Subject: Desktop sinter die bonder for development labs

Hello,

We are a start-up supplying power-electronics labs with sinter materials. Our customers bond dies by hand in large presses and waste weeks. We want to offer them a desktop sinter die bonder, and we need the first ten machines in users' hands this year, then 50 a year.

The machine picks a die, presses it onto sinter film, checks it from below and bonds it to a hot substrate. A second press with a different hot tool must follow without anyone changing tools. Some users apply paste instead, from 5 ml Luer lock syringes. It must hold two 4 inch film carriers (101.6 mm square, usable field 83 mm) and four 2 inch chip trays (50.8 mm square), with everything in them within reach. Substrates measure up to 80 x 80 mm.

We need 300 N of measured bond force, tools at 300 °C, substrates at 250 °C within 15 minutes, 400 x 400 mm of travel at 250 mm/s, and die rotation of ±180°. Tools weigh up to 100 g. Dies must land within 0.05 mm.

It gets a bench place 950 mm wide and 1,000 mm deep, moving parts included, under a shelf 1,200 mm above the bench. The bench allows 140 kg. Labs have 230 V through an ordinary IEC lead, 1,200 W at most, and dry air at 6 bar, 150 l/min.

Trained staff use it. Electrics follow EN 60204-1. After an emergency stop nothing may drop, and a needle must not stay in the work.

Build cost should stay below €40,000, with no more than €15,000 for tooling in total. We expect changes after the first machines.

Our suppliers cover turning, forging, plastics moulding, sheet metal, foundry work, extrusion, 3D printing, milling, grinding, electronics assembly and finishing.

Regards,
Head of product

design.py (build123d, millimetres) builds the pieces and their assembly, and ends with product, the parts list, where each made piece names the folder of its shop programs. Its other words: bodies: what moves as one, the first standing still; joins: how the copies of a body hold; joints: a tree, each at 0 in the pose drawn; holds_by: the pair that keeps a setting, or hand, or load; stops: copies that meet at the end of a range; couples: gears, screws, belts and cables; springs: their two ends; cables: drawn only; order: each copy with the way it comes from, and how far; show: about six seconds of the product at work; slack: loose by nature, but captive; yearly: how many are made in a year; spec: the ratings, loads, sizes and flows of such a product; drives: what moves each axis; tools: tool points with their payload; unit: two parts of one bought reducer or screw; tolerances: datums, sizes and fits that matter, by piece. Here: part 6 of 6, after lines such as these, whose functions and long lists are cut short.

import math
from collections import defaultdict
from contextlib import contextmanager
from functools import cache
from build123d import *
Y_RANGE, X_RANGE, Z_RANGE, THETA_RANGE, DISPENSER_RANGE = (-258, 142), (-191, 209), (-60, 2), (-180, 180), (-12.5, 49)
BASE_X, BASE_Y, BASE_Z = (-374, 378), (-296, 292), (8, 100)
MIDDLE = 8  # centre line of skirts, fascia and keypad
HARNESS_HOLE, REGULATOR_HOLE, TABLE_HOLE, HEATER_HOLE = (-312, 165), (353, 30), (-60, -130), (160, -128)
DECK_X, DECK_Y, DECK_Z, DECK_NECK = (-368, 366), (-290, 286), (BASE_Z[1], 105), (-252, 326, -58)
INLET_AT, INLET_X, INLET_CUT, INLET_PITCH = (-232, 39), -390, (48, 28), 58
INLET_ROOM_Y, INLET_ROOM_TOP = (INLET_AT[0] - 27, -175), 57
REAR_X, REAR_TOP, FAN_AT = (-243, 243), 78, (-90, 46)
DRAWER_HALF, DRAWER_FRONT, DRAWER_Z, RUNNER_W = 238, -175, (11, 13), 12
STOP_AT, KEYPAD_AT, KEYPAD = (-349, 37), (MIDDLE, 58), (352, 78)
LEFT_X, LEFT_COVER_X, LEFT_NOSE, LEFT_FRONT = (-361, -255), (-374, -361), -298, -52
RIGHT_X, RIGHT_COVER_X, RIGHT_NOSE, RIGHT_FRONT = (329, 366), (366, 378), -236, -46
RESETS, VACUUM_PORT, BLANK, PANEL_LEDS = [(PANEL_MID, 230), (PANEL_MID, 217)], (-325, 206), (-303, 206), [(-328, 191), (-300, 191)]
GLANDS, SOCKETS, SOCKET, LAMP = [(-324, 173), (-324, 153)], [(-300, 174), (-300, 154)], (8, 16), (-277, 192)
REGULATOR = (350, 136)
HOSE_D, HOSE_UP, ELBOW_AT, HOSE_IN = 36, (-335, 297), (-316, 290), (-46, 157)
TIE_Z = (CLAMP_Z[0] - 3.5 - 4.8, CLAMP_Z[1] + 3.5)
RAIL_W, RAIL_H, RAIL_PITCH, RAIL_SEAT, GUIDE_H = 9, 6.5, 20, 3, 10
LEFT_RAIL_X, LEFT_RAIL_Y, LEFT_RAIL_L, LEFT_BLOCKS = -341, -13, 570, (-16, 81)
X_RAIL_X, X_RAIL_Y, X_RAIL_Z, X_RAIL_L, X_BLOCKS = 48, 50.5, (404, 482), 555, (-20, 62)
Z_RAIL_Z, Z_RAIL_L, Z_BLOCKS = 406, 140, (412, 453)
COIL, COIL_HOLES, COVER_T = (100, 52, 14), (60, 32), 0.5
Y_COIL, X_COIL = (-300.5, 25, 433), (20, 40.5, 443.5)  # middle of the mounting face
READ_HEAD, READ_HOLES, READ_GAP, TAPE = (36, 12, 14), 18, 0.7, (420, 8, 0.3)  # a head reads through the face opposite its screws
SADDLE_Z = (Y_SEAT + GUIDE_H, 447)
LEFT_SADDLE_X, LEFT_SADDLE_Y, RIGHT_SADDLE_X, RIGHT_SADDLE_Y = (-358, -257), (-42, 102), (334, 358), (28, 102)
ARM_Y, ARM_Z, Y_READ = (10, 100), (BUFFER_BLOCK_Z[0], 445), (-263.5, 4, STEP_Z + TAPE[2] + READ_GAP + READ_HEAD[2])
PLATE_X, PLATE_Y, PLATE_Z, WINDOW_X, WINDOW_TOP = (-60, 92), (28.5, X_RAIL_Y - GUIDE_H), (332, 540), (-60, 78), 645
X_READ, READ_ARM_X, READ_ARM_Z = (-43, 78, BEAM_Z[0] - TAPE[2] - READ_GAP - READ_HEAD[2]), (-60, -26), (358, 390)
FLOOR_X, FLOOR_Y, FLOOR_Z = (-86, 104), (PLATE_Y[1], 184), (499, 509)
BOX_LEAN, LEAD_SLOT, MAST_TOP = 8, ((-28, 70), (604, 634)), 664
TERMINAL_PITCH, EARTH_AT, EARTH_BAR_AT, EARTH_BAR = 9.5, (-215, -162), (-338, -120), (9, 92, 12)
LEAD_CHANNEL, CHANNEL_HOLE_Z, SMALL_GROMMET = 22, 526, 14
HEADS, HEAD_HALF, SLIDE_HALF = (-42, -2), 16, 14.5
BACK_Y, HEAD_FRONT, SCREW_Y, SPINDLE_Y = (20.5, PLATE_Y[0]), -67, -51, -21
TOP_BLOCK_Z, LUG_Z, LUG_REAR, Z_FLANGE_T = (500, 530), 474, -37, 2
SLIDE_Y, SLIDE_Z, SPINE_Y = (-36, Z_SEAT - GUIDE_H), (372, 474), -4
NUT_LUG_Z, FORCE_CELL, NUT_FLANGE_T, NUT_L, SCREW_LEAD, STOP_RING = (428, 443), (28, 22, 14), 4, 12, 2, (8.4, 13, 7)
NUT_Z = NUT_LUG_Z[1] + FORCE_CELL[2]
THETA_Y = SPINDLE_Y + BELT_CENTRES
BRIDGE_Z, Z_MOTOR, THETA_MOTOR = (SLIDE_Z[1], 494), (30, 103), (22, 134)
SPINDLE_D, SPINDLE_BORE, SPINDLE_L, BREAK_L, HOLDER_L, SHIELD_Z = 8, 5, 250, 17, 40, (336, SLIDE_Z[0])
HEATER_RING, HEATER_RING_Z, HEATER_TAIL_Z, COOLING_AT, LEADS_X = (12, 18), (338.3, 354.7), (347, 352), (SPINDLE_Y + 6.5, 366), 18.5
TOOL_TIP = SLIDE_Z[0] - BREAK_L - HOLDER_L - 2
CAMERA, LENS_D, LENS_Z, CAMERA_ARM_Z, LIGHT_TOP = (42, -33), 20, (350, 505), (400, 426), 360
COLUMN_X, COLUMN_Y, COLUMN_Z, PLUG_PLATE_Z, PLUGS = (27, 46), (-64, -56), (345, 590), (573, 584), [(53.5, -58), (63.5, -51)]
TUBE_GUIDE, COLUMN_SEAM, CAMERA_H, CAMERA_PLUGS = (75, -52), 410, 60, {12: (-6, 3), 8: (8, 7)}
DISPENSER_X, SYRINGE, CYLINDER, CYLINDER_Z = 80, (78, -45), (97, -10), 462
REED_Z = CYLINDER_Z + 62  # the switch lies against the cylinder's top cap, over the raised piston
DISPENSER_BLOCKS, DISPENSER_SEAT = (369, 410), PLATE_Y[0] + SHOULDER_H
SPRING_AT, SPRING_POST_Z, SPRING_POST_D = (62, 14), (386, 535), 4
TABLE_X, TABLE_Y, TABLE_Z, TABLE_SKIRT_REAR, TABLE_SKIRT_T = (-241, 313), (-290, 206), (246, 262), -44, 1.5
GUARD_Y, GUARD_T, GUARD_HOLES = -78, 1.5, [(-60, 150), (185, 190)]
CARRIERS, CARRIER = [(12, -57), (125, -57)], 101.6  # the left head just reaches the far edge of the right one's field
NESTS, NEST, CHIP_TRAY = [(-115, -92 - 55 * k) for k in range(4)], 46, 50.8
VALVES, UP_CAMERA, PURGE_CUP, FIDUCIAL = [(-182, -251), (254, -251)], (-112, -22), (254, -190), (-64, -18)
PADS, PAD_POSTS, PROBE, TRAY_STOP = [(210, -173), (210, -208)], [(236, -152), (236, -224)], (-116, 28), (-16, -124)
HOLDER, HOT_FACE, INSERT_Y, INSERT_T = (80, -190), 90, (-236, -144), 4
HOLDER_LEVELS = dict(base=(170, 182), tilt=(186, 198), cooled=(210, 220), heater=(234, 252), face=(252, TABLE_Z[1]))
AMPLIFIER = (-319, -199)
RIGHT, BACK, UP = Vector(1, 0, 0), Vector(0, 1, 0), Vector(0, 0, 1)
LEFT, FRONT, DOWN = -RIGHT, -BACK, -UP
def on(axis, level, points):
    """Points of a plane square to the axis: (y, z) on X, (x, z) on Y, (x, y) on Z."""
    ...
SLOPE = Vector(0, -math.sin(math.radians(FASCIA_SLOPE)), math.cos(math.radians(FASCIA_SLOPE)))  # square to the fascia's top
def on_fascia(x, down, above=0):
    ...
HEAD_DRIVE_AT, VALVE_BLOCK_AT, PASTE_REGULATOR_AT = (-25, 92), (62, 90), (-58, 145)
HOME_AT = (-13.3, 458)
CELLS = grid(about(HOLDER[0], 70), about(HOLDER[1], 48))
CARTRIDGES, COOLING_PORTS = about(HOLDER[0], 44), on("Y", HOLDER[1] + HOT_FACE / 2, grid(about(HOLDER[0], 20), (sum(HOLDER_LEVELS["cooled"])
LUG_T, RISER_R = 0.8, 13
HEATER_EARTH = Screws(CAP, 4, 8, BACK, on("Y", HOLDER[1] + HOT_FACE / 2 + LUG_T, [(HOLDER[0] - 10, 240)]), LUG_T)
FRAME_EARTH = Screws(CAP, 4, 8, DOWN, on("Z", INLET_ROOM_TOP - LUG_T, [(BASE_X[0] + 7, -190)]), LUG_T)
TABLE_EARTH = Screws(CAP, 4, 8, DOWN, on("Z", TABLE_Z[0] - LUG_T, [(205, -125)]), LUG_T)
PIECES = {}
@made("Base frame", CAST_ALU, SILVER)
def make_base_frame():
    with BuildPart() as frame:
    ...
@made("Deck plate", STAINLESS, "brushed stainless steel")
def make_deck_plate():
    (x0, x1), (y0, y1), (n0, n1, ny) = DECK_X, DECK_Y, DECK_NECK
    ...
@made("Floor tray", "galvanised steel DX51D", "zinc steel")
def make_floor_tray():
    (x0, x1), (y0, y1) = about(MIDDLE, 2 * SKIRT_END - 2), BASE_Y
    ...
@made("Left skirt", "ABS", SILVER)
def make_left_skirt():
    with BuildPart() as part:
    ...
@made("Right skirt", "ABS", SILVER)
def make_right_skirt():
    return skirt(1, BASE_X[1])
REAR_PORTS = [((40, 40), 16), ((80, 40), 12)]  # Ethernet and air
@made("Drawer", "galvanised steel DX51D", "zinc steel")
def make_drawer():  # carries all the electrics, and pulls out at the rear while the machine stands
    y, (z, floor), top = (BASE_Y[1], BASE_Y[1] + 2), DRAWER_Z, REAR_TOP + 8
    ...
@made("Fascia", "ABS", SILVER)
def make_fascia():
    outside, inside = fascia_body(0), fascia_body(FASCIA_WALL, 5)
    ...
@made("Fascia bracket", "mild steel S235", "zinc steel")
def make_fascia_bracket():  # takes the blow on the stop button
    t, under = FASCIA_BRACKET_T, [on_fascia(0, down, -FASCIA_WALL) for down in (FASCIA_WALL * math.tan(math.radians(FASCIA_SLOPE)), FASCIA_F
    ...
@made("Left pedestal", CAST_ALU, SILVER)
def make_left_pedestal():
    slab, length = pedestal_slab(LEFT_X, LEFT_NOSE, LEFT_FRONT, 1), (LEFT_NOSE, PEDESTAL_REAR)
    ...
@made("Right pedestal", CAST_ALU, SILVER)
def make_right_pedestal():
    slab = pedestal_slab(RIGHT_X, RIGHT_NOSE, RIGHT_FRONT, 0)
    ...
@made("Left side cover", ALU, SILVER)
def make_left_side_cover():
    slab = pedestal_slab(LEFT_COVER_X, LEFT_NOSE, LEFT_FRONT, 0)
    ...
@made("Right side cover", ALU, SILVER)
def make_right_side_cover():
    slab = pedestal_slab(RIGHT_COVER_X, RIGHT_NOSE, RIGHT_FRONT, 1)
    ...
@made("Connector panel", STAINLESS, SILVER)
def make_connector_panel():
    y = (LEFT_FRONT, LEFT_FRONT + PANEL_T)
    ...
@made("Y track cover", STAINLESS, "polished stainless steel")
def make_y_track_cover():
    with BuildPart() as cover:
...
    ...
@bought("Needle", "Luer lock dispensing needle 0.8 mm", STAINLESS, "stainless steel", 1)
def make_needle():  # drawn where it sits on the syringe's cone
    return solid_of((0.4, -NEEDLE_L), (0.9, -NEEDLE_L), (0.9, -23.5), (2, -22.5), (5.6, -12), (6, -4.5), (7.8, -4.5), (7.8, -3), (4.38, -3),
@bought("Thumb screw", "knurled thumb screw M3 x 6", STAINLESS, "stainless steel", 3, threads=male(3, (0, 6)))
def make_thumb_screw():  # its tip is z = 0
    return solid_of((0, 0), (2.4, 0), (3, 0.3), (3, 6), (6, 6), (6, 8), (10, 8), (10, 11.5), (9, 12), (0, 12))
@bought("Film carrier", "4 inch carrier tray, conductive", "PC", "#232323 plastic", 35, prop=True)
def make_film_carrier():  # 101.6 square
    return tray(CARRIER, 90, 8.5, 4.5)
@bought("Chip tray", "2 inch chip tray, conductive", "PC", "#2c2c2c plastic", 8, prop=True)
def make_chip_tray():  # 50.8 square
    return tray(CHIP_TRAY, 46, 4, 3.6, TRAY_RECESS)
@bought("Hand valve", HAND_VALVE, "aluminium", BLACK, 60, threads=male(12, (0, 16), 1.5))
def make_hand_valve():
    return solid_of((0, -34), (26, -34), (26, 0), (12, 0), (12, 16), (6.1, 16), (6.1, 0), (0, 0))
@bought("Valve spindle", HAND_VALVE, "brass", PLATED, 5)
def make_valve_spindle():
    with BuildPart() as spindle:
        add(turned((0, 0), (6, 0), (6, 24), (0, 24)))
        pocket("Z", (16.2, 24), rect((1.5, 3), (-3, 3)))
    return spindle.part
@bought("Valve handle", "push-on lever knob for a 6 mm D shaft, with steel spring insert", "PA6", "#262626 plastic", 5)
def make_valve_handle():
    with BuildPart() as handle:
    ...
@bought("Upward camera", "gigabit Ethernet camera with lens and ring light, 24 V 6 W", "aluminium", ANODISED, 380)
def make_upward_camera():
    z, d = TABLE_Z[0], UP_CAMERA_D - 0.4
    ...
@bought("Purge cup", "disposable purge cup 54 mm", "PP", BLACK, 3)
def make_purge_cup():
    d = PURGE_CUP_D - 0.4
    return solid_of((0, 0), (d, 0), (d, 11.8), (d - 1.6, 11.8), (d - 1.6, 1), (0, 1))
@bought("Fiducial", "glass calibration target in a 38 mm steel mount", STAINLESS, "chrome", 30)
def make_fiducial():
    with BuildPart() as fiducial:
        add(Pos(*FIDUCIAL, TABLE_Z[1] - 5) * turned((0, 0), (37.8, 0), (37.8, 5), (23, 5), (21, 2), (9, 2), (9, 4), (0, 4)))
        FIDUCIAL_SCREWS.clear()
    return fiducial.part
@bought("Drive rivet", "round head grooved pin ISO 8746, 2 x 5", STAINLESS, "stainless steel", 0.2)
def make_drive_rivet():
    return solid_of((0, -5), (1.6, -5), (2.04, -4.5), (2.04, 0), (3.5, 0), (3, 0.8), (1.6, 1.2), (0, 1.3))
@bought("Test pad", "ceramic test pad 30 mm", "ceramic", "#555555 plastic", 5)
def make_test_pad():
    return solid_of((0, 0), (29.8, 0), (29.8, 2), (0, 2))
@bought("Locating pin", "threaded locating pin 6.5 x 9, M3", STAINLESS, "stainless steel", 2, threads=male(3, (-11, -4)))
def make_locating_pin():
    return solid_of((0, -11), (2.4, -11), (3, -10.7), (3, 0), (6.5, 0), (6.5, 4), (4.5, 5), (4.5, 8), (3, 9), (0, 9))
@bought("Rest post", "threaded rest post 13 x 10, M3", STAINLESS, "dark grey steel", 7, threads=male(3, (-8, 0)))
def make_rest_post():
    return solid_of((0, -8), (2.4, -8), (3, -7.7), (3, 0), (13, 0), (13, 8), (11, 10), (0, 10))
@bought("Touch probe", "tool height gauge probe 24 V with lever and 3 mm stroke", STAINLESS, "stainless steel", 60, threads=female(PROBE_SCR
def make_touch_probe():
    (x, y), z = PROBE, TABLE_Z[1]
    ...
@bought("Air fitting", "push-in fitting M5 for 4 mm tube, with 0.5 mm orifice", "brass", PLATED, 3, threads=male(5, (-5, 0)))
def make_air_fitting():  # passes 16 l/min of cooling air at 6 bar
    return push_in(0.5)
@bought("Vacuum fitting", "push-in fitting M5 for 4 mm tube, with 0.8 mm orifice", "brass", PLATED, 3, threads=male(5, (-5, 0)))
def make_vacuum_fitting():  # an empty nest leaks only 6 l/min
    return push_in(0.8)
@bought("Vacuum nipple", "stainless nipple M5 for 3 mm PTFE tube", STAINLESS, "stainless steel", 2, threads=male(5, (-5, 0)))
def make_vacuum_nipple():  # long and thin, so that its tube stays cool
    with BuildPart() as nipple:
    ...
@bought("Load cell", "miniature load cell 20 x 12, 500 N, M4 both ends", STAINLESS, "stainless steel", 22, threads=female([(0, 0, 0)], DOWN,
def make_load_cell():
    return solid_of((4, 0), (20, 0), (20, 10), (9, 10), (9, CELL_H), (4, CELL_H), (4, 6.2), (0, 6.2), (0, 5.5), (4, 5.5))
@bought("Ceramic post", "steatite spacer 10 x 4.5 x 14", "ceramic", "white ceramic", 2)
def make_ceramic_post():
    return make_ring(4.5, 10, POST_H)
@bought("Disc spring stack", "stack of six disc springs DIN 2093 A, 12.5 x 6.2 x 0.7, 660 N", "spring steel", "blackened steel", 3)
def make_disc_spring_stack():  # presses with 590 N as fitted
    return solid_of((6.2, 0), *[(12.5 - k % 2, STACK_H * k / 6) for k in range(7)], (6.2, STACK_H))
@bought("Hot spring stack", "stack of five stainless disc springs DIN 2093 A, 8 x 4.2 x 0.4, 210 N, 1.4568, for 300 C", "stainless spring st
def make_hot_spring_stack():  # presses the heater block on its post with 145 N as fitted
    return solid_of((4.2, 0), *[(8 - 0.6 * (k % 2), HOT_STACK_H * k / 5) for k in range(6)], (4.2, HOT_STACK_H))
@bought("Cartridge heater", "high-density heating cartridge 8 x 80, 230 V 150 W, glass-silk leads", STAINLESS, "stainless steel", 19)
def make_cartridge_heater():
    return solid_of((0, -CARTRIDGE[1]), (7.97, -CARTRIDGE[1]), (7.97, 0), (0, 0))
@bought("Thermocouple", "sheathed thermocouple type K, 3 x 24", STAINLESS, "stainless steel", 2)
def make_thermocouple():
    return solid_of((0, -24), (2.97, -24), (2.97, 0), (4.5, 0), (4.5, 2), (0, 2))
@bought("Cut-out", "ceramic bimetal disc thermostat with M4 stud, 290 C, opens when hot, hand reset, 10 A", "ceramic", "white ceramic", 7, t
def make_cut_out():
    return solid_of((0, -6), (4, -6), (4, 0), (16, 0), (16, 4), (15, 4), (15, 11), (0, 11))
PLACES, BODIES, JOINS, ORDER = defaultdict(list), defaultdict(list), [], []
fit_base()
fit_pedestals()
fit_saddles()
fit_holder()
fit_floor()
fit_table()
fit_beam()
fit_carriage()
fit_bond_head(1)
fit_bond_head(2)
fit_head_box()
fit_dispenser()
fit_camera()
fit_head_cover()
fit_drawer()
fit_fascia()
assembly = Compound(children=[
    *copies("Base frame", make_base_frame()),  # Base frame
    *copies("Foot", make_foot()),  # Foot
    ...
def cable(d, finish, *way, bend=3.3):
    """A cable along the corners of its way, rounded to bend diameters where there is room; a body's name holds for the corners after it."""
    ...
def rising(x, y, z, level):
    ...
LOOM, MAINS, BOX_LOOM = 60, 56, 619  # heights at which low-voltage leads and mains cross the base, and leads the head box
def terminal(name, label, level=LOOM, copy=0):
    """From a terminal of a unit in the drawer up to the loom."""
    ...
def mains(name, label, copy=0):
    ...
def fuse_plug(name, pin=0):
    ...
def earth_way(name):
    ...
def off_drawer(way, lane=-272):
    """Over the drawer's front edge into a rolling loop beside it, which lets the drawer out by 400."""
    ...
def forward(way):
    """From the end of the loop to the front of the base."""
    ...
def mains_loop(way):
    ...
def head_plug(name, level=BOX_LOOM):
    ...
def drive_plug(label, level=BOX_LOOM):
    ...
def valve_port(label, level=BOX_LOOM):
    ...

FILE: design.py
def regulator_port(label, level):
    return rising(PASTE_REGULATOR_AT[0], PASTE_REGULATOR_AT[1] + PASTE_REGULATOR_PORTS[label], FLOOR_Z[1] + PASTE_REGULATOR[2] - 4, level)


def link(d, finish, start, end, *via):
    return cable(d, finish, *start, *via, *end[::-1])


def ring(radius, k, count):
    return Vector(radius * math.cos(2 * math.pi * k / count), radius * math.sin(2 * math.pi * k / count), 0)


def riser(hole, k, top):
    """Up through a hole in the base, at place k of twelve round its rim."""
    at = Vector(*hole) + ring(RISER_R, k, 12)
    return rising(at.X, at.Y, LOOM, top)


# 860 of hose are free between clamp and fitting, enough for the front right corner
HOSE_ARCH = [(*HOSE_UP, 560), (-330, 330, 655), (-275, 400, 790), (-205, 410, 905), "carriage", (-125, 310, 945), (-90, 235, 895), (*HOSE_IN, 750)]
HOSE = [(ELBOW_AT[0], ELBOW_Y, ELBOW_TOP + 25), (*HOSE_UP, 470), *[(*HOSE_UP, z + 2.4) for z in TIE_Z], *HOSE_ARCH]


def in_hose(way, k):
    """From the drawer through the left pedestal and the hose into the head box, at place k of eight."""
    off = ring(8, k, 8)
    low = Vector(ELBOW_AT[0] + off.X, ELBOW_Y + off.Y, ELBOW_AT[1] - off.Y)
    return [*off_drawer(way), *riser(HARNESS_HOLE, k, low.Z), low, *[p if isinstance(p, str) else Vector(p) + off for p in HOSE], Vector(*HOSE_IN, BOX_LOOM) + off]


def to_saddle(way, y):
    """From the drawer to the rolling loop in the left pedestal, and up behind the cable arm."""
    x = LEFT_SADDLE_X[0] + 1.5
    return [*off_drawer(way), *riser(HARNESS_HOLE, 8, 250), (x + 8, -25, 250), (x + 8, -25, 334), (x + 8, 5, 334), "gantry", (x, 130, 334), (x, 130, 358), (x, y, 358), (x, y, 462)]


def behind_panel(k, at, depth):
    return [*riser(HARNESS_HOLE, k, at[1]), (at[0], 30, at[1]), (at[0], LEFT_FRONT + depth, at[1])]


def to_panel(way, k, at, depth):
    return off_drawer(way) + behind_panel(k, at, depth)


def under_table(way, k, level):
    return [*forward(way), (-312, -240, LOOM), (TABLE_HOLE[0], -240, LOOM), *riser(TABLE_HOLE, k, level)]


def to_heater(way, k, top):
    """Mains goes on from way through a grommet of its own, at place k of five."""
    at = Vector(*HEATER_HOLE) + ring(3.8, k, 5)
    return [*way, (-345, -215, MAINS), (-325, -252 - 3 * k, MAINS), (at.X, -252 - 3 * k, MAINS), *rising(at.X, at.Y, MAINS, top)]


def through_guard(n, dz, y):
    x, z = GUARD_HOLES[n]
    return [(x, GUARD_Y - 22, z + dz), (x, y, z + dz)]


def loop(start, top, x, level=BOX_LOOM):
    """Up from a tool, over, and down in front of the lead slot."""
    return [start, (*start[:2], top), (x, 30, top), (x, 30, level)]


def channel(x):
    """Up the carriage plate's channel and through the head box to the hose."""
    lane = x + 2.5  # between head drive and valve block
    return [(x, PLATE_Y[1] - 3.5, 490), (x, PLATE_Y[1] - 3.5, CHANNEL_HOLE_Z), (x, 60, CHANNEL_HOLE_Z), (lane, 70, CHANNEL_HOLE_Z), (lane, 96, CHANNEL_HOLE_Z), (lane, 96, BOX_LOOM), (-30, 112, BOX_LOOM)]


def reverse(way):
    """A way that starts on the frame, run the other way."""
    body, steps = "frame", []
    for item in way:
        body = item if isinstance(item, str) else body
        steps = steps if isinstance(item, str) else [body, item] + steps
    return steps


LEAD, GREY, BROWN, BLUE, EARTHED, RED, TUBE = "black rubber", "#77787c plastic", "brown plastic", "blue plastic", "green plastic", "red plastic", "black plastic"
POLES, PAIR = ((BROWN, "L"), (BLUE, "N")), ((RED, -0.8), (LEAD, 0.8))
INLET_TABS = [[(INLET_X + 26, INLET_AT[0] + 8 * k, INLET_AT[1]), (-345 + 4 * k, INLET_AT[0] + 8 * k, INLET_AT[1]), (-345 + 4 * k, -185, MAINS)] for k in (1, 0, -1)]
HEATER_REAR, HEATER_Z = HOLDER[1] + HOT_FACE / 2, sum(HOLDER_LEVELS["heater"]) / 2
CUT_OUT_TABS = [[(CUT_OUT[0] + dx, CUT_OUT[1] + 7, HOLDER_LEVELS["heater"][0] - 8), (CUT_OUT[0] + dx, HEATER_REAR + 30, HOLDER_LEVELS["heater"][0] - 8)] for dx in (-3, 3)]
MOTOR_TOP, TUBE_TOP, THETA_TOP, SOCKET_TOP = TOP_BLOCK_Z[1] + Z_MOTOR[1], SLIDE_Z[0] + SPINDLE_L + UNION_TOP, BRIDGE_Z[1] + THETA_MOTOR[1], PLUG_PLATE_Z[1] + 41
PORT_X, GLAND_Y = CYLINDER[0] + 13.5, LEFT_FRONT - 20


def cartridge(n, side):
    return [(CARTRIDGES[n] + 1.5 * side, HEATER_REAR, HEATER_Z), (CARTRIDGES[n] + 1.5 * side, HEATER_REAR + 30, HEATER_Z - 6)]


def beside_head(n, d, finish, start, y, leg, end):
    """From a slide up the right flank of its head, and over in a hairpin that takes the stroke."""
    x = HEADS[n - 1] + LEADS_X
    return cable(d, finish, f"slide {n}", *start, (x, y, 490), "carriage", *loop((x, y, 0), 660, leg, end[-1][2])[1:], (leg, 66, end[-1][2]), *end[::-1], bend=5)


def camera_plug(d):
    x, y = CAMERA_PLUGS[d]
    return CAMERA[0] + x, CAMERA[1] + y, LENS_Z[1] + CAMERA_H + CAMERA_PLUG_H


CONTROLLER, CELL_Z, PAST_MAST = "Motion controller", HOLDER_LEVELS["tilt"][1] + 6, (-46, 114, BOX_LOOM)

# Leads that end on the heater block are nickel-plated copper or thermocouple wire in glass silk, for 350 C
# Leads are tied down along their ways and at both ends of each moving loop, and mains tabs have sleeves; ties and sleeves are left off
CABLES = [
    cable(HOSE_D, LEAD, (ELBOW_AT[0], ELBOW_Y, ELBOW_TOP - 15), *HOSE, (*HOSE_IN, MAST_TOP + 2), bend=9),  # the hose is corrugated
    # mains: always on to the logic supply; through both contactors to the drive supply and the holder's heater
    *[link(2.8, colour, tab, mains_loop(mains("Contactor", f"{pole} in"))) for tab, (colour, pole) in zip(INLET_TABS, POLES)],
    *[link(2.8, colour, mains("Contactor", f"{pole} in"), mains("Logic supply", pole)) for colour, pole in POLES],
    *[link(2.8, colour, mains("Contactor", f"{pole} out"), mains("Contactor", f"{pole} in", 1)) for colour, pole in POLES],
    *[link(2.8, colour, mains("Contactor", f"{pole} out", 1), mains("Drive supply", pole)) for colour, pole in POLES],
    link(2.8, BROWN, mains("Contactor", "L out", 1), mains("Solid state relay", "L in")),
    link(2.4, BROWN, to_heater(mains_loop(mains("Solid state relay", "L out")), 3, 205), CUT_OUT_TABS[0]),
    *[link(2, BROWN, CUT_OUT_TABS[1], cartridge(n, 1)) for n in (0, 1)],
    *[link(2, BLUE, to_heater(mains_loop(mains("Contactor", "N out", 1)), 1 + n, 222), cartridge(n, -1)) for n in (0, 1)],
    # earth: one wire from the bar to each part
    link(2.8, EARTHED, INLET_TABS[2], earth_way("inlet")),
    link(2.8, EARTHED, earth_way("frame"), rising(FRAME_EARTH.mouths[0].X + 8, FRAME_EARTH.mouths[0].Y, INLET_ROOM_TOP - 9, 32), (-335, -190, MAINS), (-335, -190, 32)),
    link(2.8, EARTHED, earth_way("drawer"), mains_loop(rising(EARTH_AT[0] + 8, EARTH_AT[1], DRAWER_Z[1] + 9, MAINS))),
    *[link(2.8, EARTHED, earth_way(name), mains_loop(mains(name, "earth"))) for name in ("Drive supply", "Logic supply")],
    link(2.8, EARTHED, to_heater(earth_way("heater"), 4, 212), [HEATER_EARTH.mouths[0] + DOWN * 8 + BACK * dy for dy in (9, 30)]),
    link(2.8, EARTHED, to_heater(earth_way("table"), 0, 212), [TABLE_EARTH.mouths[0] + LEFT * 8 + DOWN * dz for dz in (9, 26)]),
    # stop circuit: button, start key, both contactors' coils and mirror contacts, and the drives' torque-off inputs
    cable(4.5, GREY, *forward(terminal("Safety relay", "button")), (-275, -245, 13), (-275, -322, 13), on_fascia(STOP_AT[0] + 55, STOP_AT[1], -38), on_fascia(STOP_AT[0] + 15, STOP_AT[1], -38)),
    *[cable(2, GREY, *forward(terminal(*end)), (-312, -240, LOOM), (MIDDLE + dx, -240, LOOM), (MIDDLE + dx, -255, 13), (MIDDLE + dx, -335, 13),
            *[on_fascia(KEYPAD_AT[0] + dx, KEYPAD_AT[1], above) for above in (-30, 0)]) for end, dx in ((("Safety relay", "reset"), -2), ((CONTROLLER, "keypad"), 2))],
    *[link(4, GREY, terminal("Safety relay", f"contactor {k + 1}"), terminal("Contactor", "coil", copy=k)) for k in (0, 1)],
    *[link(3, GREY, terminal("Safety relay", name), terminal(name, "torque off")) for name in ("Y drive", "X drive")],
    link(3, GREY, terminal("Safety relay", "watch"), terminal(CONTROLLER, "watch")),
    # 48 V to the drives, in two cores of 1.5 mm2
    *[link(5.5, LEAD, terminal("Drive supply", name), terminal(name, "48 V")) for name in ("Y drive", "X drive")],
    # 24 V through the fuse board, and signals in the base
    *[link(2.8, colour, terminal("Logic supply", label), fuse_plug("in", pin)) for colour, label, pin in ((RED, "plus", -1), (LEAD, "minus", 1))],
    *[link(4, GREY, fuse_plug(plug), terminal(name, "24 V")) for plug, name in (("controller", CONTROLLER), ("temperature", "Temperature controller"), ("safety", "Safety relay"))],
    link(5.5, LEAD, fuse_plug("tools"), terminal("Contactor", "24 V in")),
    link(5.5, LEAD, terminal("Contactor", "24 V out"), terminal("Contactor", "24 V in", copy=1)),
    *[link(1.6, colour, fuse_plug("fan", dx), [(FAN_AT[0] + 27, y, FAN_AT[1] + 14 + dx) for y in (BASE_Y[1] - 25, 240)]) for colour, dx in PAIR],
    *[link(4, GREY, terminal(CONTROLLER, "bus"), terminal(*end)) for end in (("Y drive", "bus"), ("X drive", "bus"), ("Temperature controller", "bus"), ("Vacuum generator", "control"))],
    link(3, GREY, terminal("Temperature controller", "relay"), terminal("Solid state relay", "control")),
    link(5, BLUE, terminal(CONTROLLER, "network"), [(REAR_PORTS[0][0][0], y, z) for y, z in ((BASE_Y[1] - 12, 40), (262, 40), (235, LOOM))]),
    # Y motor and encoder: flat cables
    *[cable(2, GREY, *to_saddle(terminal("Y drive", "motor"), 29 + dy), *rising(Y_COIL[0], Y_COIL[1] + dy, Y_COIL[2], 462)[::-1]) for dy in (-2.2, 0, 2.2)],
    cable(2, GREY, *to_saddle(terminal("Y drive", "encoder"), 41), *rising(*Y_READ, 462)[::-1]),
    # through the hose: X motor, X encoder, 48 V, torque off, the tools' 24 V, bus with the logic's 24 V, the camera's Ethernet, and air
    cable(4, LEAD, "carriage", (LEAD_CHANNEL - 2.3, X_COIL[1] + 2.5, X_COIL[2] + COIL[1] / 2), *channel(LEAD_CHANNEL - 2.3), *reverse(in_hose(terminal("X drive", "motor"), 7))),
    cable(4, LEAD, "carriage", (X_READ[0] + READ_HEAD[0] / 2, X_READ[1], 385), (LEAD_CHANNEL + 2.3, X_READ[1], 385), (LEAD_CHANNEL + 2.3, PLATE_Y[1] - 3.5, 385),
          *channel(LEAD_CHANNEL + 2.3)[1:], *reverse(in_hose(terminal("X drive", "encoder"), 6))),
    link(5.5, LEAD, in_hose(terminal("Drive supply", "Head drive"), 5), drive_plug("48 V")),
    link(3, GREY, in_hose(terminal("Safety relay", "Head drive"), 4), drive_plug("torque off")),
    link(5.5, LEAD, in_hose(terminal("Contactor", "24 V out", copy=1), 1), head_plug("supply"), PAST_MAST, (0, 114, BOX_LOOM)),
    link(5, BLUE, in_hose(terminal(CONTROLLER, "head bus"), 2), head_plug("bus"), PAST_MAST, (0, 114, BOX_LOOM)),
    cable(5.5, LEAD, *in_hose(terminal(CONTROLLER, "head camera"), 0), PAST_MAST, (30, 100, BOX_LOOM), *loop(camera_plug(12), 650, 30)[::-1], bend=5),
    link(6, TUBE, in_hose(terminal("Vacuum generator", "head air"), 3), valve_port("air in"), PAST_MAST),
    # head box and tools
    cable(3, GREY, "carriage", *head_plug("drive", 600), *drive_plug("bus", 600)[::-1]),
    cable(4, GREY, "carriage", *head_plug("valves", 570), *valve_port("plug", 570)[::-1]),
    cable(3, GREY, "carriage", *head_plug("regulator", 604), (-46, 118, 604), *regulator_port("plug", 604)[::-1]),
    *[cable(4, TUBE, "carriage", *valve_port(port, 604), *regulator_port(end, 604)[::-1]) for port, end in (("to regulator", "in"), ("from regulator", "out"))],
    *[cable(4.5, LEAD, "carriage", *loop((x, SCREW_Y, MOTOR_TOP), top, leg), (leg, 66, BOX_LOOM), *drive_plug(f"z{n}")[::-1], bend=12) for n, x, top, leg in zip((1, 2), HEADS, (739, 745), (-13, 9))],
    *[cable(4.5, TUBE, f"union {n}", (x, SPINDLE_Y, TUBE_TOP), "carriage", *loop((x, SPINDLE_Y, 0), 748, leg, BOX_LOOM + 8)[1:], (leg, 66, BOX_LOOM + 8), *valve_port(f"vacuum {n}", BOX_LOOM + 8)[::-1], bend=12)
      for n, x, leg in zip((1, 2), HEADS, (-20, 0))],
    *[beside_head(n, 4, LEAD, [(x + LEADS_X, SPINDLE_Y, HEATER_RING_Z[1])], SPINDLE_Y, leg, head_plug(f"tool {n}")) for n, x, leg in zip((1, 2), HEADS, (-22, 16))],
    *[beside_head(n, 3, TUBE, [(x + LEADS_X, COOLING_AT[0], COOLING_AT[1] + 8)], COOLING_AT[0], leg, valve_port("cooling", 614)) for n, x, leg in zip((1, 2), HEADS, (-21, 20))],
    *[beside_head(n, 2.5, LEAD, [(x + dx, y, NUT_Z - 7) for dx, y in ((10, SCREW_Y + FORCE_CELL[1] / 2), (10, -31), (LEADS_X, -31))], -31, leg, drive_plug(f"sensors {n}", 624)) for n, x, leg in zip((1, 2), HEADS, (-22, 13))],
    *[cable(3.5, LEAD, f"slide {n}", (x, THETA_Y, THETA_TOP), "carriage", *loop((x, THETA_Y, 0), 650, leg, 613)[1:], (leg, 66, 613), *drive_plug(f"theta{n}", 613)[::-1], bend=5)
      for n, x, leg in zip((1, 2), HEADS, (-18, 4))],
    *[cable(2, LEAD, "carriage", (x + HOME_AT[0], BACK_Y[0] - 3, HOME_AT[1] + 10), (x - 19, BACK_Y[0] - 3, 490), (x - 19, BACK_Y[0] - 3, 560), (leg, 30, 609), (leg, 66, 609), *drive_plug(f"sensors {n}", 609)[::-1])
      for n, x, leg in zip((1, 2), HEADS, (-16, -8))],
    *[cable(4.5, LEAD, "carriage", *loop((*at, SOCKET_TOP), 646, leg), (leg, 95, BOX_LOOM), *head_plug(name)[::-1], bend=5) for at, leg, name in zip(PLUGS, (46, 54), ("light", "reed"))],
    cable(4, LEAD, "carriage", *loop(camera_plug(8), 640, 37, 612), (37, 95, 612), *head_plug("camera", 612)[::-1], bend=5),
    cable(3, LEAD, "carriage", (*PLUGS[0], PLUG_PLATE_Z[0] - 32), (PLUGS[0][0], -54, 505), (44, -51.5, 485), (22, -51.5, 455), (22, -45, 385), (CAMERA[0] - 15, CAMERA[1] - 8, LIGHT_TOP)),
    cable(2.5, LEAD, "carriage", (*PLUGS[1], PLUG_PLATE_Z[0] - 32), (*PLUGS[1], 500), (CYLINDER[0] + 5, CYLINDER[1] - 8.5, 500), (CYLINDER[0] + 5, CYLINDER[1] - 8.5, REED_Z)),
    cable(4, TUBE, "carriage", (PORT_X, CYLINDER[1], CYLINDER_Z + 20), (PORT_X, CYLINDER[1], 496), (PORT_X + 2, 6, 516), (96, 4, 590), (92, -4, 646), (62, 30, 646), (62, 34, 612), (62, 66, 612), *valve_port("up", 612)[::-1]),
    cable(4, TUBE, "carriage", (PORT_X, CYLINDER[1], CYLINDER_Z + 82), (PORT_X, CYLINDER[1], 524), (PORT_X - 10, 16, 524), (88, 14, 590), (84, 6, 646), (58, 34, 646), (58, 38, 618), (58, 66, 618),
          *valve_port("down", 618)[::-1]),
    cable(3.5, TUBE, "dispenser", (*SYRINGE, SYRINGE_Z + SYRINGE_L + 33), "carriage", (*SYRINGE, 500), (*TUBE_GUIDE, 550), *loop((*TUBE_GUIDE, 0), 731, 40, BOX_LOOM + 8)[1:], (40, 66, BOX_LOOM + 8),
          *valve_port("syringe", BOX_LOOM + 8)[::-1], bend=14),
    # connector panel, force amplifier and table
    *[cable(1.4, colour, *to_panel(terminal("Temperature controller", label), 9, (x + dx, z), 10)) for x, z in RESETS for (colour, dx), label in zip(PAIR, ("resets", "returns"))],
    *[cable(1.4, colour, *to_panel(terminal(CONTROLLER, label), 9, (x + dx, z), depth)) for (x, z), depth in zip([*PANEL_LEDS, LAMP], (8, 8, 18)) for (colour, dx), label in zip(PAIR, ("lamps", "returns"))],
    *[cable(2, "yellow plastic", *to_panel(terminal("Temperature controller", "sockets"), 10, at, 14)) for at in SOCKETS],
    cable(3, TUBE, *to_panel(terminal("Vacuum generator", "throttle"), 10, VACUUM_PORT, 10)),
    cable(4.5, GREY, AMPLIFIER_GLAND + FRONT * 14, (AMPLIFIER_GLAND.X, -284, AMPLIFIER_GLAND.Z - 3), (-266, -284, 114), (-270, -200, 114), (-292, -150, 122), (GLANDS[0][0], GLAND_Y - 20, GLANDS[0][1]),
          *behind_panel(11, GLANDS[0], 0)[-2::-1], (-312, -240, LOOM), (TABLE_HOLE[0], -240, LOOM), *riser(TABLE_HOLE, 0, 170), (20, -120, CELL_Z), (CELLS[1][0], -125, CELL_Z), (CELLS[1][0], CELLS[1][1] + 10, CELL_Z), bend=5),
    cable(4.5, GREY, (AMPLIFIER[0], AMPLIFIER[1] + 32, DECK_Z[1] + 14), (AMPLIFIER[0], -140, DECK_Z[1] + 14), (GLANDS[1][0], GLAND_Y - 16, GLANDS[1][1]),
          *to_panel(terminal(CONTROLLER, "force"), 11, GLANDS[1], 0)[-2::-1], bend=5),
    *[cable(2, GREY, a + (b - a).normalized() * 10, b + (a - b).normalized() * 10) for a, b in (on("Z", CELL_Z, (CELLS[i], CELLS[k])) for i, k in ((0, 1), (3, 1), (2, 3)))],
    link(2, "yellow plastic", under_table(terminal("Temperature controller", "plate"), 2, 232), [THERMOCOUPLE + BACK * 2, THERMOCOUPLE + BACK * 10, THERMOCOUPLE + BACK * 45 + DOWN * 16]),
    cable(5, BLUE, *under_table(terminal(CONTROLLER, "upward camera"), 9, GUARD_HOLES[0][1] - 1.6), *through_guard(0, -1.6, UP_CAMERA[1]), (UP_CAMERA[0] + 14.5, UP_CAMERA[1], GUARD_HOLES[0][1] - 1.6)),
    link(2.5, GREY, under_table(terminal(CONTROLLER, "probe"), 3, GUARD_HOLES[0][1] + 2.8) + through_guard(0, 2.8, PROBE[1]), rising(*PROBE, TABLE_Z[1], GUARD_HOLES[0][1] + 2.8)),
    # air: inlet, regulator, vacuum generator, hand valves, nests and holder
    *[cable(6, TUBE, *off_drawer(start, 280), (REGULATOR_HOLE[0] + dx, 75, LOOM), (REGULATOR_HOLE[0] + dx, REGULATOR_HOLE[1], LOOM), (REGULATOR_HOLE[0] + dx, REGULATOR_HOLE[1], REGULATOR[1]),
            (REGULATOR[0] + dx, RIGHT_FRONT + 18, REGULATOR[1]))
      for start, dx in (([(REAR_PORTS[1][0][0], y, z) for y, z in ((BASE_Y[1] - 12, 40), (262, 40), (235, LOOM))], 3.1), (terminal("Vacuum generator", "air in"), -3.1))],
    *[link(4, TUBE, under_table(terminal("Vacuum generator", "nests"), k, 135), rising(*at, TABLE_Z[0] - 34, 135), *via) for at, k, via in zip(VALVES, (7, 1), ([], [(0, -98, 135), (230, -98, 135)]))],
    *[link(4, TUBE, rising(VALVES[0][0] + 7, VALVES[0][1], TABLE_Z[0] - 34, 190), rising(*at, TABLE_Z[0] - 5, 190)) for at in NESTS],
    *[link(4, TUBE, rising(VALVES[1][0] - 7, VALVES[1][1], TABLE_Z[0] - 34, 190 + dz), rising(*at, TABLE_Z[0] - 5, 190 + dz), *through_guard(1, dz, at[1])) for at, dz in zip(CARRIERS, (-2.2, 2.2))],
    link(3, "white plastic", under_table(terminal("Vacuum generator", "plate"), 10, 203), rising(*HOLDER, HOLDER_LEVELS["heater"][0] - 14, 203), (HOLDER[0] + 6, -128, 203)),
    *[link(4, TUBE, under_table(terminal("Vacuum generator", "cooling"), 11, 215), [p + BACK * 5, p + BACK * 40]) for p in COOLING_PORTS],
]


def per_head(*entries):
    return [entry(n) for n in (1, 2) for entry in entries]


def slide(name, fixed, moving, at, axis, travel):
    return {"name": name, "type": "slide", "on": fixed, "moves": moving, "at": list(at), "axis": list(axis), "range": list(travel)}


def hinge(name, fixed, moving, at, travel=None):
    return {"name": name, "type": "hinge", "on": fixed, "moves": moving, "at": list(at), "axis": list(UP), **({"range": list(travel)} if travel else {})}


def stops(joint, travel, movers, blocks):
    return [{"joint": joint, "at": end, "between": [a, b]} for end, a, b in zip(travel, movers, blocks)]


def over(tool, spot):
    """Gantry values that bring a tool over a spot of the table."""
    return {"x": spot[0] - tool[0], "y": spot[1] - tool[1]}


TOOLS = [(x, SPINDLE_Y) for x in HEADS]
product = {
    "name": "Desktop sinter die bonder",
    "yearly": 50,

    "pieces": PIECES,
    "bodies": BODIES,
    "joins": JOINS,
    "tolerances": {"together": [["Beam", "Left saddle"], ["Leaf plate", "Right saddle"], ["Leaf plate", "Beam"]]},  # the gantry is screwed up and aligned, then reamed through and pinned
    "joints": [slide("y", "frame", "gantry", (LEFT_RAIL_X, sum(LEFT_BLOCKS) / 2, SADDLE_Z[0]), BACK, Y_RANGE),
               slide("x", "gantry", "carriage", (sum(X_BLOCKS) / 2, PLATE_Y[1], X_COIL[2]), RIGHT, X_RANGE),
               *per_head(lambda n: slide(f"z{n}", "carriage", f"slide {n}", (HEADS[n - 1], SLIDE_Y[1], sum(Z_BLOCKS) / 2), UP, Z_RANGE),
                         lambda n: hinge(f"theta{n}", f"slide {n}", f"spindle {n}", (*TOOLS[n - 1], SLIDE_Z[0]), THETA_RANGE),
                         lambda n: hinge(f"screw{n}", "carriage", f"screw {n}", (HEADS[n - 1], SCREW_Y, LUG_Z)),
                         lambda n: hinge(f"pulley{n}", f"slide {n}", f"pulley {n}", (HEADS[n - 1], THETA_Y, BRIDGE_Z[1])),
                         lambda n: {**hinge(f"union{n}", f"spindle {n}", f"union {n}", (*TOOLS[n - 1], TUBE_TOP - UNION_TOP)), "slack": True}),  # its tube keeps it from turning
               slide("dispenser", "carriage", "dispenser", (DISPENSER_X, DISPENSER_SEAT - GUIDE_H, sum(DISPENSER_BLOCKS) / 2), UP, DISPENSER_RANGE),
               {**slide("stop", "frame", "stop button", on_fascia(*STOP_AT), -SLOPE, (0, 5)), "holds_by": ["Stop head-1", "Stop collar-1"]},
               *[{**hinge(f"valve{n}", "frame", f"valve {n}", (*at, TABLE_Z[0]), travel), "holds_by": [f"Valve spindle-{n}", f"Hand valve-{n}"]}
                 for n, at, travel in zip((1, 2), VALVES, ((0, 90), (-90, 0)))]],
    "stops": [*stops("y", Y_RANGE, ["Tall buffer-1", "Tall buffer-2"], ["Left pedestal-1"] * 2), *stops("x", X_RANGE, ["Striker-1", "Striker-2"], ["Buffer-1", "Buffer-2"]),
              *[s for n in (1, 2) for s in stops(f"z{n}", Z_RANGE, [f"Ball nut-{n}"] * 2, [f"Stop ring-{2 * n}", f"Stop ring-{2 * n - 1}"])],
              *stops("dispenser", DISPENSER_RANGE, ["Setting nut-1", "Stop ring-5"], ["Cylinder bracket-1"] * 2)],
    "couples": per_head(lambda n: {"follows": f"screw{n}", "drive": f"z{n}", "ratio": -360 / SCREW_LEAD, "between": [f"Ball screw-{n}", f"Ball nut-{n}"], "unit": True},
                        lambda n: {"follows": f"pulley{n}", "drive": f"theta{n}", "between": [f"Motor pulley-{n}", f"Spindle pulley-{n}"], "belt": f"Theta belt-{n}"}),
    "springs": [{"copy": "Return spring-1", "from": ["dispenser", [*SPRING_AT, SPRING_POST_Z[0] + SPRING_POST_D / 2]], "to": ["carriage", [*SPRING_AT, SPRING_POST_Z[1] - SPRING_POST_D / 2]]}],
    "drives": [{"joint": "y", "by": ["Y magnet track-1", "Motor coil-1"], "rated": 60, "peak": 200, "speed": 250},
               {"joint": "x", "by": ["X magnet track-1", "Motor coil-2"], "rated": 60, "peak": 200, "speed": 250},
               # 0.13 N m on a 2 mm lead at 90 % gives 367 N; 0.18 N m through 20 : 30 teeth at 95 % gives 0.25 N m
               *per_head(lambda n: {"joint": f"z{n}", "by": [f"Z motor-{n}", f"Z motor shaft-{n}"], "rated": 360, "peak": 700, "speed": 100, "brake": True},
                         lambda n: {"joint": f"theta{n}", "by": [f"Theta motor-{n}", f"Theta motor shaft-{n}"], "rated": 0.25, "peak": 0.5, "speed": 360}),
               {"joint": "dispenser", "by": ["Cylinder-1", "Cylinder rod-1"], "rated": 39, "peak": 47, "speed": 100}],
    "tools": [*per_head(lambda n: {"on": f"Collet-{n}", "at": [*TOOLS[n - 1], TOOL_TIP], "payload_kg": 0.1}), {"on": "Needle-1", "at": [*SYRINGE, SYRINGE_Z - NEEDLE_L], "payload_kg": 0.05}],
    # 230 V, 10 A fuse and switch in the mains inlet: logic supply; through two contactors in series the drive supply, and the heater relay, cut-out and two 150 W cartridges (1.3 A).
    # Earth: the inlet's wire ends on the bar, and frame, table, heater block, drawer and both supplies each have a wire and a clamp of their own there.
    # Stop: the button's two contacts are the safety relay's two channels. The relay takes the torque off all drives and drops both contactors, which cut the drive supply,
    #   the holder's heater and the tools' 24 V. It closes again only on the start key, and only if both mirror contacts show that no pole has welded.
    # 48 V, 12.5 A from the drive supply, switched on its mains side, so that its soft start charges the drives:
    #   Y drive (5 A, 10 A peak): Y coil, its thermal switch and read head, by two flat cables in the left pedestal;
    #   X drive (5 A, 10 A peak): X coil, its thermal switch and read head, by two cables in the hose;
    #   head drive (4 x 3 A), by a cable in the hose: two Z motors with encoders, brakes, home sensors and force cells, two theta motors with absolute encoders, one lead each.
    # 24 V, 14.6 A from the logic supply, through the fuse board:
    #   0.5 A fan; 2 A safety relay and contactor coils; 1 A temperature controller (holder thermocouple, heater relay, reset buttons, sockets);
    #   3 A motion controller (bus to all drives, keypad, lamps, touch probe, both cameras by gigabit Ethernet, force amplifier with its four load cells, vacuum generator,
    #     the safety relay's watch contact) and, in the bus cable, the head board's logic: ejector and cooling valves, paste regulator, ring light, camera and reed switch;
    #   10 A through the contactors and the hose to the head board's tool rail: two ring heaters (4.2 A each) with thermocouples, and the valves of cylinder and syringe.
    #   So a stop vents the cylinder, whose spring lifts the needle, while a die that is held stays held.
    # Air, 6 bar in 6 mm tube, 125 l/min at most: inlet, regulator, vacuum generator. Its vacuum (46 l/min) goes to the hot plate, the bleed throttle and, by the hand valves,
    #   the nests; a valve of its own cools the holder (2 x 16 l/min); the hose feeds the valve block: the tools' two ejectors (2 x 7 l/min), their cooling (2 x 16 l/min),
    #   the cylinder and, through the paste regulator, the syringe.
    "cables": CABLES,
    "order": ORDER,
    # dispense on the hot plate, pick a die, press it on the film, turn it over the upward camera, bond it, and press it again with the second tool
    "show": [{"move": {"dispenser": DISPENSER_RANGE[1]}, "seconds": 0.3}, {"move": over(SYRINGE, HOLDER), "seconds": 0.5},
             {"move": {"dispenser": DISPENSER_RANGE[0]}, "seconds": 0.4}, {"move": {"dispenser": DISPENSER_RANGE[1]}, "seconds": 0.3},
             {"move": over(TOOLS[0], NESTS[0]), "seconds": 0.5},
             {"move": {"z1": -46.5}, "seconds": 0.4}, {"move": {"z1": 0}, "seconds": 0.3},
             {"move": over(TOOLS[0], CARRIERS[0]), "seconds": 0.6}, {"move": {"z1": -46}, "seconds": 0.4}, {"move": {"z1": 0}, "seconds": 0.3},
             {"move": {**over(TOOLS[0], UP_CAMERA), "theta1": 180, "theta2": -180, "union1": -180, "union2": 180}, "seconds": 0.7},
             {"move": over(TOOLS[0], HOLDER), "seconds": 0.6}, {"move": {"z1": -50}, "seconds": 0.5}, {"move": {"z1": 0}, "seconds": 0.3},
             {"move": over(TOOLS[1], HOLDER), "seconds": 0.3}, {"move": {"z2": -50}, "seconds": 0.5}, {"move": {"z2": 0}, "seconds": 0.3},
             {"move": {"x": 0, "y": 0, "theta1": 0, "theta2": 0, "union1": 0, "union2": 0}, "seconds": 0.8}, {"move": {"dispenser": 0}, "seconds": 0.4}],
    "spec": {"grams": 115000, "volts": 230, "watts": 1200, "hot": {"Ring heater-1": 300, "Ring heater-2": 300, "Cartridge heater-1": 250, "Cartridge heater-2": 250},
             "loads": [{"on": "Collet-1", "newtons": 300, "way": list(UP), "at": [*TOOLS[0], TOOL_TIP]}, {"on": "Vacuum plate-1", "newtons": 300, "way": list(DOWN), "at": [*HOLDER, TABLE_Z[1]]}],
             "flows": [{"of": "air", "bar": 1, "in": [*HOLDER, HOLDER_LEVELS["heater"][0] + 1], "out": [*HOLDER, TABLE_Z[1] - 1.5], "bore": 2},
                       *[{"of": "air", "bar": 1, "in": list(p + FRONT * 6), "out": list(p + FRONT * (HOT_FACE - 1)), "bore": 4} for p in COOLING_PORTS]]},
}
